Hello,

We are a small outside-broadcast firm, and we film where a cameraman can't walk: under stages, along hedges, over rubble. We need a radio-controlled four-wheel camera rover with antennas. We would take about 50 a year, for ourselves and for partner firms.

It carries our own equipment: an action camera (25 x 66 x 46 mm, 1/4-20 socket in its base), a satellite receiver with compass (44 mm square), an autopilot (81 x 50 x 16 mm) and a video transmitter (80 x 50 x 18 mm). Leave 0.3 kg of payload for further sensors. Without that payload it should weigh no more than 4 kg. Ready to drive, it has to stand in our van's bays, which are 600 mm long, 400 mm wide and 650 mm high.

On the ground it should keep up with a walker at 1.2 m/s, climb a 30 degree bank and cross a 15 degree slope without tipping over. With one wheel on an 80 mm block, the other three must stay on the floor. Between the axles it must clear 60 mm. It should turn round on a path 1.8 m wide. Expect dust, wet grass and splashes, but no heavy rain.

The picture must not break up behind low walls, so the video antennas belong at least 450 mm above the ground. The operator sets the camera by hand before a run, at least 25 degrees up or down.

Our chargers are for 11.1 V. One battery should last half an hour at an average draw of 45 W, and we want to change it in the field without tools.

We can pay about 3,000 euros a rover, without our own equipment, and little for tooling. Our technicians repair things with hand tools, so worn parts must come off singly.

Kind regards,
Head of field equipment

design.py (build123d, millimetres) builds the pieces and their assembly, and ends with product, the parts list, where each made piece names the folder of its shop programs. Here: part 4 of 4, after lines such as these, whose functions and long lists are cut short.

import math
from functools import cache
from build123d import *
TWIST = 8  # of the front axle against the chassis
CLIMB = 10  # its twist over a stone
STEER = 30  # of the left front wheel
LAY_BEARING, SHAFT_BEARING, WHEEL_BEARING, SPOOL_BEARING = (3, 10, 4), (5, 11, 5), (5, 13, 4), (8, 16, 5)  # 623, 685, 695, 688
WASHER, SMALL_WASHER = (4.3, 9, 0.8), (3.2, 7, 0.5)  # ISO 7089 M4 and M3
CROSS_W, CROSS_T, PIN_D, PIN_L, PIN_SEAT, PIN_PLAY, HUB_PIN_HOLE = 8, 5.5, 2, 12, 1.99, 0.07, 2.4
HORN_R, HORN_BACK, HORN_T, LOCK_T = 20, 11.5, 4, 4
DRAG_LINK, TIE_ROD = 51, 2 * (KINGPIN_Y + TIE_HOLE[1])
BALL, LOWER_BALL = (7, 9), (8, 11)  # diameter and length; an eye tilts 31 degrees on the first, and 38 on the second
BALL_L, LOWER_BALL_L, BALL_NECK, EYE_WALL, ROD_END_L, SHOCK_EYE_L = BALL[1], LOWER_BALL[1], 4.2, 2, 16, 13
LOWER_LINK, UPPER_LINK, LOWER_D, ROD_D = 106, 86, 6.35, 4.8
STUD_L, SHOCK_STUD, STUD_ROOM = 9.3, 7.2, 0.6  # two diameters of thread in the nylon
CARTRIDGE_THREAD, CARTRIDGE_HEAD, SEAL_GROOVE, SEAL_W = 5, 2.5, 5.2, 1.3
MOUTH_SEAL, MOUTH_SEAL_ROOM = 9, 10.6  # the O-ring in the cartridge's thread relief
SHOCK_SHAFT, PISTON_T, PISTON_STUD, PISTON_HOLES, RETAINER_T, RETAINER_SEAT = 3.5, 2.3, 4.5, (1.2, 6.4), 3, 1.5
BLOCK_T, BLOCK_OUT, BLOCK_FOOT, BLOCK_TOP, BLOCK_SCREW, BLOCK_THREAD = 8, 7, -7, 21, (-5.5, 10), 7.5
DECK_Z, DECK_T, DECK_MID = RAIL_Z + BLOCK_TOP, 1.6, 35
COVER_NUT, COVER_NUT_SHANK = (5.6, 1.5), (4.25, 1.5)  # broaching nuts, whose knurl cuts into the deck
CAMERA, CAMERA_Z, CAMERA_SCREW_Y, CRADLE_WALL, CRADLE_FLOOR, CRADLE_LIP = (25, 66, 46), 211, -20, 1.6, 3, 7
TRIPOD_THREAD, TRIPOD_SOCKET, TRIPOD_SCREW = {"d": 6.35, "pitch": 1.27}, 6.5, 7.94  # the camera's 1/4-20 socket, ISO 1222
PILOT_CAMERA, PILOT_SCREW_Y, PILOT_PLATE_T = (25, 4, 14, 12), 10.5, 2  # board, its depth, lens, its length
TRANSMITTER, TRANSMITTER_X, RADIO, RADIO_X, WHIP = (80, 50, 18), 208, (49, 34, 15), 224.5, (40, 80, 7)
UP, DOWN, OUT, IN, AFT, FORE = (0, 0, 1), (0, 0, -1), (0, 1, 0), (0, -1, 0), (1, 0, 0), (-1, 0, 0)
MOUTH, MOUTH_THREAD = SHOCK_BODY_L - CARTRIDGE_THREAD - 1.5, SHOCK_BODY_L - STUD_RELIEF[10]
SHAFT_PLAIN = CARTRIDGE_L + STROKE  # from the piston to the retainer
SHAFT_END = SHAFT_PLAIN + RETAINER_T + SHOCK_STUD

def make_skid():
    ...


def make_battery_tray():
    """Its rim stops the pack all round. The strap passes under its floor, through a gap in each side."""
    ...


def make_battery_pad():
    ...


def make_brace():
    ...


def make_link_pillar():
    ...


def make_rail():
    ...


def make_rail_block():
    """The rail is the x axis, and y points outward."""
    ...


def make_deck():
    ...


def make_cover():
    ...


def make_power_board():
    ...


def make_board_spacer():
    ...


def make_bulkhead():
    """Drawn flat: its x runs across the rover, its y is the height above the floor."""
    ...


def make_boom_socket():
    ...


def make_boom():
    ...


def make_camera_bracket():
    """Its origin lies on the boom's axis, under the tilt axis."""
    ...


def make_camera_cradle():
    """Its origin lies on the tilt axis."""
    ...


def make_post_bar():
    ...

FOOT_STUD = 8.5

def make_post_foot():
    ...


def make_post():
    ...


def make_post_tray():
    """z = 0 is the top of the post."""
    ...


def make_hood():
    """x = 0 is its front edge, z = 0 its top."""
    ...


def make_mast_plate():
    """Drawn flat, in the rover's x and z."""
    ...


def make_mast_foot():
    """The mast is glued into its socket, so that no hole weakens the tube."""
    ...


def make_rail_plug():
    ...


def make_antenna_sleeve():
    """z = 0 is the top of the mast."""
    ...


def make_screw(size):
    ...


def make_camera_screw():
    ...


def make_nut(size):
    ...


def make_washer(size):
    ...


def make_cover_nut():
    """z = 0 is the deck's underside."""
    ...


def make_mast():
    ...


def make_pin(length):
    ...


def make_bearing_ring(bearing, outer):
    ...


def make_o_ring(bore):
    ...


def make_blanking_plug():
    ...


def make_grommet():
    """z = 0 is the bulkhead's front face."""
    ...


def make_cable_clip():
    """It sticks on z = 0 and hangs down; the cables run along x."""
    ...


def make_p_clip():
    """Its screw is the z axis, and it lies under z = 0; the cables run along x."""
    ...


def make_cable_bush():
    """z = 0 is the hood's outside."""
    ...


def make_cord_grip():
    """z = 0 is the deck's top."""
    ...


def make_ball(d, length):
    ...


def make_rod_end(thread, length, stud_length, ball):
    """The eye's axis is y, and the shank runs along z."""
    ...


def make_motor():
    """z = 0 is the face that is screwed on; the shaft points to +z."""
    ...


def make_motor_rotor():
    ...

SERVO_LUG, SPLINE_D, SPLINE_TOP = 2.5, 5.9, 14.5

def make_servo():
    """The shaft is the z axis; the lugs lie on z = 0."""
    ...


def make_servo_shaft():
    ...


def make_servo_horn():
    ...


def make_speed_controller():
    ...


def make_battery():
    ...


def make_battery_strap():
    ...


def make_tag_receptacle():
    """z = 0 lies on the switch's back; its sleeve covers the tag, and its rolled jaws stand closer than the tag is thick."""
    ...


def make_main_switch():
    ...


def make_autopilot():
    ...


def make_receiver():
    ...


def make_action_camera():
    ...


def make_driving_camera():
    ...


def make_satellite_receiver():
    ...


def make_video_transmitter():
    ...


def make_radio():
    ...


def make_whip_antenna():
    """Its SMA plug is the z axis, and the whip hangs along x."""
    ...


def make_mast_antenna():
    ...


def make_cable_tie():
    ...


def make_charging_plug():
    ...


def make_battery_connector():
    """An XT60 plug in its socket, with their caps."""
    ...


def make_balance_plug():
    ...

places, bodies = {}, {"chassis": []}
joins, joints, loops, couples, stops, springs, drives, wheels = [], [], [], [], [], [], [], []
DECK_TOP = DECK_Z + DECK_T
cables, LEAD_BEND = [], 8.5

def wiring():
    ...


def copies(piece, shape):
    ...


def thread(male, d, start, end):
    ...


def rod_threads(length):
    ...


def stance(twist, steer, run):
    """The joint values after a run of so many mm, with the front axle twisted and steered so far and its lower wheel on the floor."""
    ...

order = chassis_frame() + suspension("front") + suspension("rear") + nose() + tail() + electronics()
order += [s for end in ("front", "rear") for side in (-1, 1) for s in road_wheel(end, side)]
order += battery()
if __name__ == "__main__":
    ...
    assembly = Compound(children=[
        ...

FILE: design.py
        *copies("Skid", make_skid()),  # Skid
        *copies("Link pillar", make_link_pillar()),  # Link pillar
        *copies("Battery tray", make_battery_tray()),  # Battery tray
        *copies("Brace", make_brace()),  # Brace
        *copies("Rail", make_rail()),  # Rail
        *copies("Rail block", make_rail_block()),  # Rail block
        *copies("Deck", make_deck()),  # Deck
        *copies("Cover", make_cover()),  # Cover
        *copies("Power board", make_power_board()),  # Power board
        *copies("Board spacer", make_board_spacer()),  # Board spacer
        *copies("Bulkhead", make_bulkhead()),  # Bulkhead
        *copies("Boom socket", make_boom_socket()),  # Boom socket
        *copies("Boom", make_boom()),  # Boom
        *copies("Camera bracket", make_camera_bracket()),  # Camera bracket
        *copies("Camera cradle", make_camera_cradle()),  # Camera cradle
        *copies("Post bar", make_post_bar()),  # Post bar
        *copies("Post foot", make_post_foot()),  # Post foot
        *copies("Post", make_post()),  # Post
        *copies("Post tray", make_post_tray()),  # Post tray
        *copies("Hood", make_hood()),  # Hood
        *copies("Mast plate", make_mast_plate()),  # Mast plate
        *copies("Mast foot", make_mast_foot()),  # Mast foot
        *copies("Mast", make_mast()),  # Mast
        *copies("Antenna sleeve", make_antenna_sleeve()),  # Antenna sleeve
        *copies("Battery pad", make_battery_pad()),  # Battery pad
        *copies("Rail plug", make_rail_plug()),  # Rail plug
        *copies("Motor", make_motor()),  # Motor
        *copies("Motor rotor", make_motor_rotor()),  # Motor rotor
        *copies("Servo", make_servo()),  # Servo
        *copies("Servo shaft", make_servo_shaft()),  # Servo shaft
        *copies("Servo horn", make_servo_horn()),  # Servo horn
        *copies("Speed controller", make_speed_controller()),  # Speed controller
        *copies("Rod end", make_rod_end(4, ROD_END_L, STUD_L, BALL)),  # Rod end
        *copies("Rod end ball", make_ball(*BALL)),  # Rod end ball
        *copies("Lower rod end", make_rod_end(4, ROD_END_L, STUD_L, LOWER_BALL)),  # Lower rod end
        *copies("Lower rod end ball", make_ball(*LOWER_BALL)),  # Lower rod end ball
        *copies("Shock eye", make_rod_end(3, SHOCK_EYE_L, SHOCK_STUD, BALL)),  # Shock eye
        *copies("Shock eye ball", make_ball(*BALL)),  # Shock eye ball
        *copies("Shaft seal", make_o_ring(SHOCK_SHAFT)),  # Shaft seal
        *copies("Mouth seal", make_o_ring(MOUTH_SEAL)),  # Mouth seal
        *copies("Battery", make_battery()),  # Battery
        *copies("Battery strap", make_battery_strap()),  # Battery strap
        *copies("Main switch", make_main_switch()),  # Main switch
        *copies("Autopilot", make_autopilot()),  # Autopilot
        *copies("Receiver", make_receiver()),  # Receiver
        *copies("Action camera", make_action_camera()),  # Action camera
        *copies("Driving camera", make_driving_camera()),  # Driving camera
        *copies("Satellite receiver", make_satellite_receiver()),  # Satellite receiver
        *copies("Video transmitter", make_video_transmitter()),  # Video transmitter
        *copies("Radio", make_radio()),  # Radio
        *copies("Whip antenna", make_whip_antenna()),  # Whip antenna
        *copies("Mast antenna", make_mast_antenna()),  # Mast antenna
        *copies("Charging plug", make_charging_plug()),  # Charging plug
        *copies("Battery connector", make_battery_connector()),  # Battery connector
        *copies("Balance plug", make_balance_plug()),  # Balance plug
        *copies("Tag receptacle", make_tag_receptacle()),  # Tag receptacle
        *copies("Blanking plug", make_blanking_plug()),  # Blanking plug
        *copies("Grommet", make_grommet()),  # Grommet
        *copies("Cable clip", make_cable_clip()),  # Cable clip
        *copies("P-clip", make_p_clip()),  # P-clip
        *copies("Cable bush", make_cable_bush()),  # Cable bush
        *copies("Cord grip", make_cord_grip()),  # Cord grip
        *copies("Cover nut", make_cover_nut()),  # Cover nut
        *copies("Camera screw", make_camera_screw()),  # Camera screw
        *copies("Cable tie", make_cable_tie()),  # Cable tie
        *copies("Bearing 623 outer ring", make_bearing_ring(LAY_BEARING, True)),  # Bearing 623 outer ring
        *copies("Bearing 623 inner ring", make_bearing_ring(LAY_BEARING, False)),  # Bearing 623 inner ring
        *copies("Bearing 685 outer ring", make_bearing_ring(SHAFT_BEARING, True)),  # Bearing 685 outer ring
        *copies("Bearing 685 inner ring", make_bearing_ring(SHAFT_BEARING, False)),  # Bearing 685 inner ring
        *copies("Bearing 688 outer ring", make_bearing_ring(SPOOL_BEARING, True)),  # Bearing 688 outer ring
        *copies("Bearing 688 inner ring", make_bearing_ring(SPOOL_BEARING, False)),  # Bearing 688 inner ring
        *copies("Bearing 695 outer ring", make_bearing_ring(WHEEL_BEARING, True)),  # Bearing 695 outer ring
        *copies("Bearing 695 inner ring", make_bearing_ring(WHEEL_BEARING, False)),  # Bearing 695 inner ring
        *copies("Button screw M2.5x10", make_screw("ISO7380 M2.5x10")),  # Button screw M2.5x10
        *copies("Button screw M3x6", make_screw("ISO7380 M3x6")),  # Button screw M3x6
        *copies("Button screw M3x8", make_screw("ISO7380 M3x8")),  # Button screw M3x8
        *copies("Button screw M3x10", make_screw("ISO7380 M3x10")),  # Button screw M3x10
        *copies("Button screw M3x12", make_screw("ISO7380 M3x12")),  # Button screw M3x12
        *copies("Button screw M3x14", make_screw("ISO7380 M3x14")),  # Button screw M3x14
        *copies("Button screw M3x18", make_screw("ISO7380 M3x18")),  # Button screw M3x18
        *copies("Button screw M3x20", make_screw("ISO7380 M3x20")),  # Button screw M3x20
        *copies("Button screw M3x22", make_screw("ISO7380 M3x22")),  # Button screw M3x22
        *copies("Button screw M3x25", make_screw("ISO7380 M3x25")),  # Button screw M3x25
        *copies("Button screw M3x30", make_screw("ISO7380 M3x30")),  # Button screw M3x30
        *copies("Bright screw M3x10", make_screw("ISO7380 M3x10")),  # Bright screw M3x10
        *copies("Cap screw M2.5x6", make_screw("ISO4762 M2.5x6")),  # Cap screw M2.5x6
        *copies("Cap screw M2.5x16", make_screw("ISO4762 M2.5x16")),  # Cap screw M2.5x16
        *copies("Cap screw M3x8", make_screw("ISO4762 M3x8")),  # Cap screw M3x8
        *copies("Cap screw M3x18", make_screw("ISO4762 M3x18")),  # Cap screw M3x18
        *copies("Cap screw M3x20", make_screw("ISO4762 M3x20")),  # Cap screw M3x20
        *copies("Cap screw M3x40", make_screw("ISO4762 M3x40")),  # Cap screw M3x40
        *copies("Countersunk screw M3x8", make_screw("ISO10642 M3x8")),  # Countersunk screw M3x8
        *copies("Set screw M3x3", make_screw("ISO4026 M3x3")),  # Set screw M3x3
        *copies("Set screw M4x20", make_screw("ISO4026 M4x20")),  # Set screw M4x20
        *copies("Lock nut M3", make_nut("ISO10511 M3")),  # Lock nut M3
        *copies("Lock nut M4", make_nut("ISO10511 M4")),  # Lock nut M4
        *copies("Nut M2.5", make_nut("ISO4032 M2.5")),  # Nut M2.5
        *copies("Washer M3", make_washer(SMALL_WASHER)),  # Washer M3
        *copies("Washer M4", make_washer(WASHER)),  # Washer M4
        *copies("Pin 2x10", make_pin(10)),  # Pin 2x10
        *copies("Pin 2x12", make_pin(PIN_L)),  # Pin 2x12
    ])

    # Battery rail, 11.1 V, 8 A lasting and 25 A with both motors stalled: the pack feeds the power board and its 20 A fuse by two 2.8 mm cores, through an XT60 pair that is pulled by hand at the pack.
    #   The black lead with the yellow plug charges it through a 5 A fuse on the board, while the charger reads cells and thermistor at the balance plug.
    #   The main switch, on two thin cores, turns on the board's 1.4 milliohm MOSFET; off, it cuts both drives and all else. It is the stop button.
    #   Each speed controller (30 A) takes two 2.2 mm cores from a 4 A resettable fuse on the board and a pulse lead from the autopilot, and feeds its motor (3.5 A, 11 A peak) by the yellow and blue leads.
    #   It holds the rover by its drag brake, and goes to neutral when the signal is lost. The motors have no encoders.
    # Servo rail, 6 V, 3 A, from a converter on the board: two cores to the autopilot's servo header, then a three-core lead to the servo and its potentiometer.
    # Logic rail, 5 V, 2 A, from a second converter: a six-core lead to the autopilot, which also brings it the battery's current and voltage, so that it backs off from a stall.
    #   The autopilot feeds and reads control receiver (2.4 GHz, its aerial led out beside the cover), satellite receiver and radio (920 MHz) by one multi-core lead each.
    # Video rail, 11.1 V filtered, 0.9 A behind a 1.5 A fuse: two cores to the video transmitter (5.8 GHz), which feeds and reads both cameras (the action camera at 5 V) by one multi-core lead each, and drives the mast antennas by 50 ohm coaxial cable.
    wiring()

    product = {
        "name": "BERG TS four-wheel camera rover, radio-controlled, with antennas",
        "yearly": 50,
        "pieces": {
            "Tyre": {"bought": "2.2 inch crawler tyre 130 x 54, with its foam insert", "finish": "#34302c rubber", "material": "rubber NR", "grams": 94},
            "Foam ring": {"bought": "2.2 inch crawler tyre 130 x 54, with its foam insert", "finish": "dark grey foam", "material": "foam", "grams": 13},
            "Wheel": {"folder": "wheel", "material": "acetal (POM)", "finish": "black plastic"},
            "Inner ring": {"folder": "inner_ring", "material": "acetal (POM)", "finish": "black plastic"},
            "Bead ring": {"folder": "bead_ring", "material": "acetal (POM)", "finish": "black plastic"},
            "Hex hub": {"folder": "hex_hub", "material": "aluminium 6061-T6", "finish": "aluminium"},
            "Gear case": {"folder": "gear_case", "material": "aluminium 6061-T6", "finish": "#1c1c1e anodised aluminium"},
            "Motor plate": {"folder": "motor_plate", "material": "aluminium 6061-T6", "finish": "#1c1c1e anodised aluminium"},
            "Pinion": {"folder": "pinion", "material": "case-hardening steel 16MnCr5", "finish": "steel"},
            "Gear wheel": {"folder": "gear_wheel", "material": "case-hardening steel 16MnCr5", "finish": "steel"},
            "First lay shaft": {"folder": "first_lay_shaft", "material": "case-hardening steel 16MnCr5", "finish": "steel"},
            "Second lay shaft": {"folder": "second_lay_shaft", "material": "case-hardening steel 16MnCr5", "finish": "steel"},
            "Short gear sleeve": {"folder": "short_gear_sleeve", "material": "brass C360", "finish": "brass"},
            "Long gear sleeve": {"folder": "long_gear_sleeve", "material": "brass C360", "finish": "brass"},
            "Spool": {"folder": "spool", "material": "case-hardening steel 16MnCr5", "finish": "steel"},
            "Long beam": {"folder": "long_beam", "material": "aluminium 6061-T6", "finish": "#1c1c1e anodised aluminium"},
            "Short beam": {"folder": "short_beam", "material": "aluminium 6061-T6", "finish": "#1c1c1e anodised aluminium"},
            "Link mount": {"folder": "link_mount", "material": "aluminium 6061-T6", "finish": "#a01828 anodised aluminium"},
            "Hub carrier": {"folder": "hub_carrier", "material": "aluminium 6061-T6", "finish": "#1c1c1e anodised aluminium"},
            "Knuckle": {"folder": "knuckle", "material": "aluminium 6061-T6", "finish": "#1c1c1e anodised aluminium"},
            "Bearing sleeve": {"folder": "bearing_sleeve", "material": "aluminium 6061-T6", "finish": "aluminium"},
            "Kingpin bush": {"folder": "kingpin_bush", "material": "brass C360", "finish": "brass"},
            "Long half shaft": {"folder": "long_half_shaft", "material": "alloy steel 42CrMo4", "finish": "blackened steel"},
            "Short half shaft": {"folder": "short_half_shaft", "material": "alloy steel 42CrMo4", "finish": "blackened steel"},
            "Stub axle": {"folder": "stub_axle", "material": "alloy steel 42CrMo4", "finish": "blackened steel"},
            "Joint cross": {"folder": "joint_cross", "material": "alloy steel 42CrMo4", "finish": "blackened steel"},

            "Cross pin": {"folder": "cross_pin", "material": "bearing steel 100Cr6", "finish": "steel"},
            "Upper link mount": {"folder": "upper_link_mount", "material": "aluminium 6061-T6", "finish": "#1c1c1e anodised aluminium"},
            "Servo mount": {"folder": "servo_mount", "material": "aluminium 6061-T6", "finish": "#1c1c1e anodised aluminium"},
            "Steering lock": {"folder": "steering_lock", "material": "aluminium 6061-T6", "finish": "#1c1c1e anodised aluminium"},
            "Lower link": {"folder": "lower_link", "material": "aluminium 7075-T6", "finish": "#1c1c1e anodised aluminium", "threads": rod_threads(LOWER_LINK)},
            "Upper link": {"folder": "upper_link", "material": "titanium grade 2", "finish": "#55555a metal", "threads": rod_threads(UPPER_LINK)},
            "Tie rod": {"folder": "tie_rod", "material": "aluminium 7075-T6", "finish": "#1c1c1e anodised aluminium"},
            "Drag link": {"folder": "drag_link", "material": "titanium grade 2", "finish": "#55555a metal", "threads": rod_threads(DRAG_LINK)},
            "Shock body": {"folder": "shock_body", "material": "aluminium 6061-T6", "finish": "#1c1c1e anodised aluminium", "threads": [thread(False, 10, (0, 0, MOUTH_THREAD), (0, 0, MOUTH)), thread(True, 3, (0, 0, 0), (0, 0, -SHOCK_STUD))]},
            "Seal cartridge": {"folder": "seal_cartridge", "material": "acetal (POM)", "finish": "black plastic", "threads": [thread(True, 10, (0, 0, CARTRIDGE_THREAD), (0, 0, 0))]},
            "Shaft guide": {"folder": "shaft_guide", "material": "acetal (POM)", "finish": "white plastic"},
            "Shock shaft": {"folder": "shock_shaft", "material": "stainless steel 303", "finish": "stainless steel", "threads": [thread(True, 2.5, (0, 0, 0), (0, 0, -PISTON_STUD)), thread(True, 3, (0, 0, SHAFT_PLAIN), (0, 0, SHAFT_END))]},
            "Piston": {"folder": "piston", "material": "acetal (POM)", "finish": "white plastic"},
            "Spring retainer": {"folder": "spring_retainer", "material": "aluminium 6061-T6", "finish": "#1c1c1e anodised aluminium", "threads": [thread(False, 3, (0, 0, 0), (0, 0, RETAINER_T))]},
            "Rear spring": {"folder": "rear_spring", "material": "spring steel", "finish": "blackened steel"},
            "Left front spring": {"folder": "left_front_spring", "material": "spring steel", "finish": "blackened steel"},
            "Right front spring": {"folder": "right_front_spring", "material": "spring steel", "finish": "blackened steel"},
            "Link spacer": {"folder": "link_spacer", "material": "aluminium 6061-T6", "finish": "aluminium"},
            "Left side plate": {"folder": "left_side_plate", "material": "phenolic laminate", "finish": "#202022 plastic"},
            "Right side plate": {"folder": "right_side_plate", "material": "phenolic laminate", "finish": "#202022 plastic"},
            "Skid": {"folder": "skid", "material": "acetal (POM)", "finish": "black plastic"},
            "Link pillar": {"folder": "link_pillar", "material": "aluminium 6061-T6", "finish": "aluminium"},
            "Battery tray": {"folder": "battery_tray", "material": "PA12", "finish": "#26262a plastic"},
            "Brace": {"folder": "brace", "material": "aluminium 6061-T6", "finish": "#1c1c1e anodised aluminium"},
            "Rail": {"folder": "rail", "material": "aluminium 7075-T6", "finish": "#1c1c1e anodised aluminium"},
            "Rail block": {"folder": "rail_block", "material": "acetal (POM)", "finish": "black plastic", "threads": [thread(False, 3, (0, 0, BLOCK_TOP), (0, 0, BLOCK_TOP - BLOCK_THREAD))]},
            "Deck": {"folder": "deck", "material": "phenolic laminate", "finish": "#202022 plastic"},
            "Cover": {"folder": "cover", "material": "PC", "finish": "clear"},
            "Power board": {"folder": "power_board", "material": "FR4", "finish": "black"},
            "Board spacer": {"folder": "board_spacer", "material": "acetal (POM)", "finish": "white plastic"},
            "Bulkhead": {"folder": "bulkhead", "material": "phenolic laminate", "finish": "#202022 plastic"},
            "Boom socket": {"folder": "boom_socket", "material": "PA12", "finish": "#5a5650 plastic"},
            "Boom": {"folder": "boom", "material": "aluminium 7075-T6", "finish": "#1c1c1e anodised aluminium"},
            "Camera bracket": {"folder": "camera_bracket", "material": "PA12", "finish": "#26262a plastic"},
            "Camera cradle": {"folder": "camera_cradle", "material": "PA12", "finish": "#26262a plastic"},
            "Post bar": {"folder": "post_bar", "material": "aluminium 5052-H32", "finish": "aluminium"},
            "Post foot": {"folder": "post_foot", "material": "aluminium 6061-T6", "finish": "#a01828 anodised aluminium", "threads": [thread(True, 3, (0, 0, 0), (0, 0, -FOOT_STUD))]},
            "Post": {"folder": "post", "material": "aluminium 7075-T6", "finish": "#1c1c1e anodised aluminium"},
            "Post tray": {"folder": "post_tray", "material": "PA12", "finish": "#26262a plastic"},
            "Hood": {"folder": "hood", "material": "aluminium 5052-H32", "finish": "white paint"},
            "Mast plate": {"folder": "mast_plate", "material": "aluminium 6061-T6", "finish": "#1c1c1e anodised aluminium"},
            "Mast foot": {"folder": "mast_foot", "material": "aluminium 7075-T6", "finish": "#1c1c1e anodised aluminium"},
            "Mast": {"bought": "pultruded glass-fibre tube 8 x 6, 380 long", "finish": "black plastic", "material": "glass-fibre epoxy", "grams": 16},
            "Antenna sleeve": {"folder": "antenna_sleeve", "material": "PA12", "finish": "black plastic"},
            "Battery pad": {"folder": "battery_pad", "material": "foam", "finish": "dark grey foam"},
            "Rail plug": {"folder": "rail_plug", "material": "phenolic laminate", "finish": "#202022 plastic"},
            "Motor": {"bought": "brushed DC motor 540, 55 turns, 11.1 V, 9300 rpm, 0.04 N m, with suppression capacitors", "finish": "#2a2a2c paint", "material": "steel", "grams": 147, "threads": [thread(False, 3, (0, y, 0), (0, y, -4)) for y in (-12.5, 12.5)]},
            "Motor rotor": {"bought": "brushed DC motor 540, 55 turns, 11.1 V, 9300 rpm, 0.04 N m, with suppression capacitors", "finish": "steel", "material": "steel", "grams": 3.5},
            "Servo": {"bought": "low-profile metal-geared servo 40 x 20 x 26, 6 V, 1.6 N m, with potentiometer", "finish": "#4a4844 plastic", "material": "PA6", "grams": 42},
            "Servo shaft": {"bought": "low-profile metal-geared servo 40 x 20 x 26, 6 V, 1.6 N m, with potentiometer", "finish": "brass", "material": "steel", "grams": 3, "threads": [thread(False, 3, (0, 0, SPLINE_TOP), (0, 0, SPLINE_TOP - 6))]},
            "Servo horn": {"bought": "servo horn, 25-tooth spline, 20 mm", "finish": "#a01828 paint", "material": "aluminium", "grams": 2, "threads": [thread(False, 3, (HORN_R, 0, HORN_T), (HORN_R, 0, 0))]},
            "Speed controller": {"bought": "brushed speed controller, 3S, 30 A, with drag brake and fail-safe", "finish": "#4c4f80 paint", "material": "aluminium", "grams": 14},
            "Rod end": {"bought": "rod end M4 with 7 mm ball for M3", "finish": "black plastic", "material": "PA6", "grams": 0.5, "threads": [thread(False, 4, (0, 0, ROD_END_L), (0, 0, ROD_END_L - STUD_L - STUD_ROOM))]},
            "Rod end ball": {"bought": "rod end M4 with 7 mm ball for M3", "finish": "steel", "material": "steel", "grams": 1.1},
            "Lower rod end": {"bought": "high-angle rod end M4 with 8 mm ball for M3", "finish": "black plastic", "material": "PA6", "grams": 0.55, "threads": [thread(False, 4, (0, 0, ROD_END_L), (0, 0, ROD_END_L - STUD_L - STUD_ROOM))]},
            "Lower rod end ball": {"bought": "high-angle rod end M4 with 8 mm ball for M3", "finish": "steel", "material": "steel", "grams": 1.8},
            "Shock eye": {"bought": "rod end M3 with 7 mm ball for M3", "finish": "black plastic", "material": "PA6", "grams": 0.5, "threads": [thread(False, 3, (0, 0, SHOCK_EYE_L), (0, 0, SHOCK_EYE_L - SHOCK_STUD - STUD_ROOM))]},
            "Shock eye ball": {"bought": "rod end M3 with 7 mm ball for M3", "finish": "steel", "material": "steel", "grams": 1.1},
            "Shaft seal": {"bought": "ORING 3.5x1"},
            "Mouth seal": {"bought": "ORING 9x1"},
            "Battery": {"bought": "short lithium polymer battery 11.1 V 2.2 Ah 30C, with protection and thermistor", "finish": "#30343c plastic", "material": "PVC", "grams": 155},
            "Battery strap": {"bought": "hook-and-loop strap 20 mm", "finish": "black fabric", "material": "fabric", "grams": 3},
            "Main switch": {"bought": "SWITCH rocker"},
            "Autopilot": {"bought": "autopilot with inertial sensors, 5 V 1.5 W", "finish": "#2c2c2e plastic", "material": "ABS", "grams": 38},
            "Receiver": {"bought": "2.4 GHz control receiver with fail-safe and a coaxial aerial, 5 V 0.3 W", "finish": "#c8c8d0 plastic", "material": "ABS", "grams": 9},
            "Action camera": {"bought": "HD action camera, 5 V 3 W", "finish": "#3c4244 plastic", "material": "PC", "grams": 74, "threads": [{"male": False, **TRIPOD_THREAD, "from": (0, CAMERA_SCREW_Y, 0), "to": (0, CAMERA_SCREW_Y, TRIPOD_SOCKET)}]},
            "Driving camera": {"bought": "board camera with M12 lens, 12 V 0.8 W", "finish": "#34342f plastic", "material": "ABS", "grams": 12, "threads": [thread(False, 2.5, (s * PILOT_SCREW_Y, 0, 0), (s * PILOT_SCREW_Y, 0, 4)) for s in (-1, 1)]},
            "Satellite receiver": {"bought": "GPS receiver with compass, 5 V 0.3 W", "finish": "#38383a plastic", "material": "ABS", "grams": 20},
            "Video transmitter": {"bought": "5.8 GHz video transmitter, 12 V 6 W, with 12 V and 5 V camera outlets", "finish": "#b8b8b4 paint", "material": "aluminium", "grams": 70},
            "Radio": {"bought": "920 MHz telemetry radio, 5 V 0.5 W", "finish": "#2c302c plastic", "material": "ABS", "grams": 22, "threads": [{"male": True, "d": 6.35, "pitch": 0.706, "from": (RADIO[0] / 2, 0, RADIO[2] / 2), "to": (RADIO[0] / 2 + 6, 0, RADIO[2] / 2)}]},
            "Whip antenna": {"bought": "angled whip antenna with SMA plug", "finish": "black plastic", "material": "TPE", "grams": 9, "threads": [{"male": False, "d": 6.35, "pitch": 0.706, "from": (0, 0, 0), "to": (0, 0, 5)}]},
            "Mast antenna": {"bought": "5.8 GHz strip antenna, 50 ohm", "finish": "black plastic", "material": "FR4", "grams": 1.5},
            "Charging plug": {"bought": "XT60 charging plug on its lead", "finish": "#e8c070 plastic", "material": "PA6", "grams": 4},
            "Battery connector": {"bought": "XT60 plug and socket, in the battery lead", "finish": "#e8c070 plastic", "material": "PA6", "grams": 7},
            "Balance plug": {"bought": "JST XH 6-pin plug on the battery's balance and thermistor lead", "finish": "white plastic", "material": "PA6", "grams": 0.6},
            "Tag receptacle": {"bought": "fully insulated spring receptacle for a 4.8 mm tag", "finish": "#b02020 plastic", "material": "PA6", "grams": 0.6},
            "Blanking plug": {"bought": "rubber blanking plug for a 6.4 mm hole", "finish": "black rubber", "material": "rubber NBR", "grams": 0.15},
            "Grommet": {"bought": "split rubber grommet, 7 mm bore, for an 11.5 mm hole", "finish": "black rubber", "material": "rubber EPDM", "grams": 0.6},
            "Cable clip": {"bought": "self-adhesive cable clip", "finish": "black plastic", "material": "PA6", "grams": 0.4},
            "P-clip": {"bought": "nylon P-clip, 6 mm", "finish": "black plastic", "material": "PA6", "grams": 0.4},
            "Cable bush": {"bought": "nylon snap bush for a 6.4 mm hole", "finish": "white plastic", "material": "PA6", "grams": 0.1},
            "Cord grip": {"bought": "nylon strain relief bush for a 4.5 mm cord and an 8 mm hole", "finish": "black plastic", "material": "PA6", "grams": 0.3},
            "Cover nut": {"bought": "broaching nut M2.5 for 1.6 mm laminate", "finish": "steel", "material": "steel", "grams": 0.35, "threads": [thread(False, 2.5, (0, 0, COVER_NUT_SHANK[1]), (0, 0, -COVER_NUT[1]))]},
            "Camera screw": {"bought": "button head screw 1/4-20 x 5/16", "finish": "blackened steel", "material": "steel", "grams": 3, "threads": [{"male": True, **TRIPOD_THREAD, "from": (0, 0, 0), "to": (0, 0, -TRIPOD_SCREW)}]},
            "Cable tie": {"bought": "cable tie 2.5 mm", "finish": "black plastic", "material": "PA6", "grams": 0.1},
            "Bearing 623 outer ring": {"bought": "BEARING 623"},
            "Bearing 623 inner ring": {"bought": "BEARING 623"},
            "Bearing 685 outer ring": {"bought": "BEARING 685"},
            "Bearing 685 inner ring": {"bought": "BEARING 685"},
            "Bearing 688 outer ring": {"bought": "BEARING 688"},
            "Bearing 688 inner ring": {"bought": "BEARING 688"},
            "Bearing 695 outer ring": {"bought": "BEARING 695"},
            "Bearing 695 inner ring": {"bought": "BEARING 695"},
            "Button screw M2.5x10": {"bought": "ISO7380 M2.5x10", "finish": "blackened steel"},
            "Button screw M3x6": {"bought": "ISO7380 M3x6", "finish": "blackened steel"},
            "Button screw M3x8": {"bought": "ISO7380 M3x8", "finish": "blackened steel"},
            "Button screw M3x10": {"bought": "ISO7380 M3x10", "finish": "blackened steel"},
            "Button screw M3x12": {"bought": "ISO7380 M3x12", "finish": "blackened steel"},
            "Button screw M3x14": {"bought": "ISO7380 M3x14", "finish": "blackened steel"},
            "Button screw M3x18": {"bought": "ISO7380 M3x18", "finish": "blackened steel"},
            "Button screw M3x20": {"bought": "ISO7380 M3x20", "finish": "blackened steel"},
            "Button screw M3x22": {"bought": "ISO7380 M3x22", "finish": "blackened steel"},
            "Button screw M3x25": {"bought": "ISO7380 M3x25", "finish": "blackened steel"},
            "Button screw M3x30": {"bought": "ISO7380 M3x30", "finish": "blackened steel"},
            "Bright screw M3x10": {"bought": "ISO7380 M3x10", "finish": "zinc steel"},
            "Cap screw M2.5x6": {"bought": "ISO4762 M2.5x6", "finish": "blackened steel"},
            "Cap screw M2.5x16": {"bought": "ISO4762 M2.5x16", "finish": "blackened steel"},
            "Cap screw M3x8": {"bought": "ISO4762 M3x8", "finish": "blackened steel"},
            "Cap screw M3x18": {"bought": "ISO4762 M3x18", "finish": "blackened steel"},
            "Cap screw M3x20": {"bought": "ISO4762 M3x20", "finish": "blackened steel"},
            "Cap screw M3x40": {"bought": "ISO4762 M3x40", "finish": "blackened steel"},
            "Countersunk screw M3x8": {"bought": "ISO10642 M3x8", "finish": "blackened steel"},
            "Set screw M3x3": {"bought": "ISO4026 M3x3", "finish": "blackened steel"},
            "Set screw M4x20": {"bought": "ISO4026 M4x20", "finish": "blackened steel"},
            "Lock nut M3": {"bought": "ISO10511 M3"},
            "Lock nut M4": {"bought": "ISO10511 M4"},
            "Nut M2.5": {"bought": "ISO4032 M2.5"},
            "Washer M3": {"bought": "ISO7089 M3"},
            "Washer M4": {"bought": "ISO7089 M4"},
            "Pin 2x10": {"bought": "hardened dowel pin ISO 8734 2 m6 x 10", "finish": "steel", "material": "bearing steel 100Cr6", "grams": 0.24},
            "Pin 2x12": {"bought": "hardened dowel pin ISO 8734 2 m6 x 12", "finish": "steel", "material": "bearing steel 100Cr6", "grams": 0.29},
        },
        "bodies": bodies,
        "joins": joins,
        "joints": joints,
        "stops": stops,
        "loops": loops,
        "couples": couples,
        "springs": springs,
        "drives": drives,
        "cables": cables,
        "rolls": {"along": FORE, "wheels": wheels},
        "tools": [{"on": "Deck-1", "at": [DECK_MID, 0, DECK_TOP], "payload_kg": 0.3}],
        "order": order,
        "show": [{"move": stance(0, 0, 0), "seconds": 1},
                 {"move": stance(0, 0, 350) | {"camera tilt": -20}, "seconds": 1.5},
                 {"move": stance(-CLIMB, -STEER, 450), "seconds": 1.2},
                 {"move": stance(0, 0, 300) | {"camera tilt": 15}, "seconds": 1},
                 {"move": stance(TWIST, STEER, 0) | {"camera tilt": 0}, "seconds": 1.5}],
        "spec": {"grams": 3450, "volts": 11.1, "watts": 45, "run_hours": 0.5},
    }
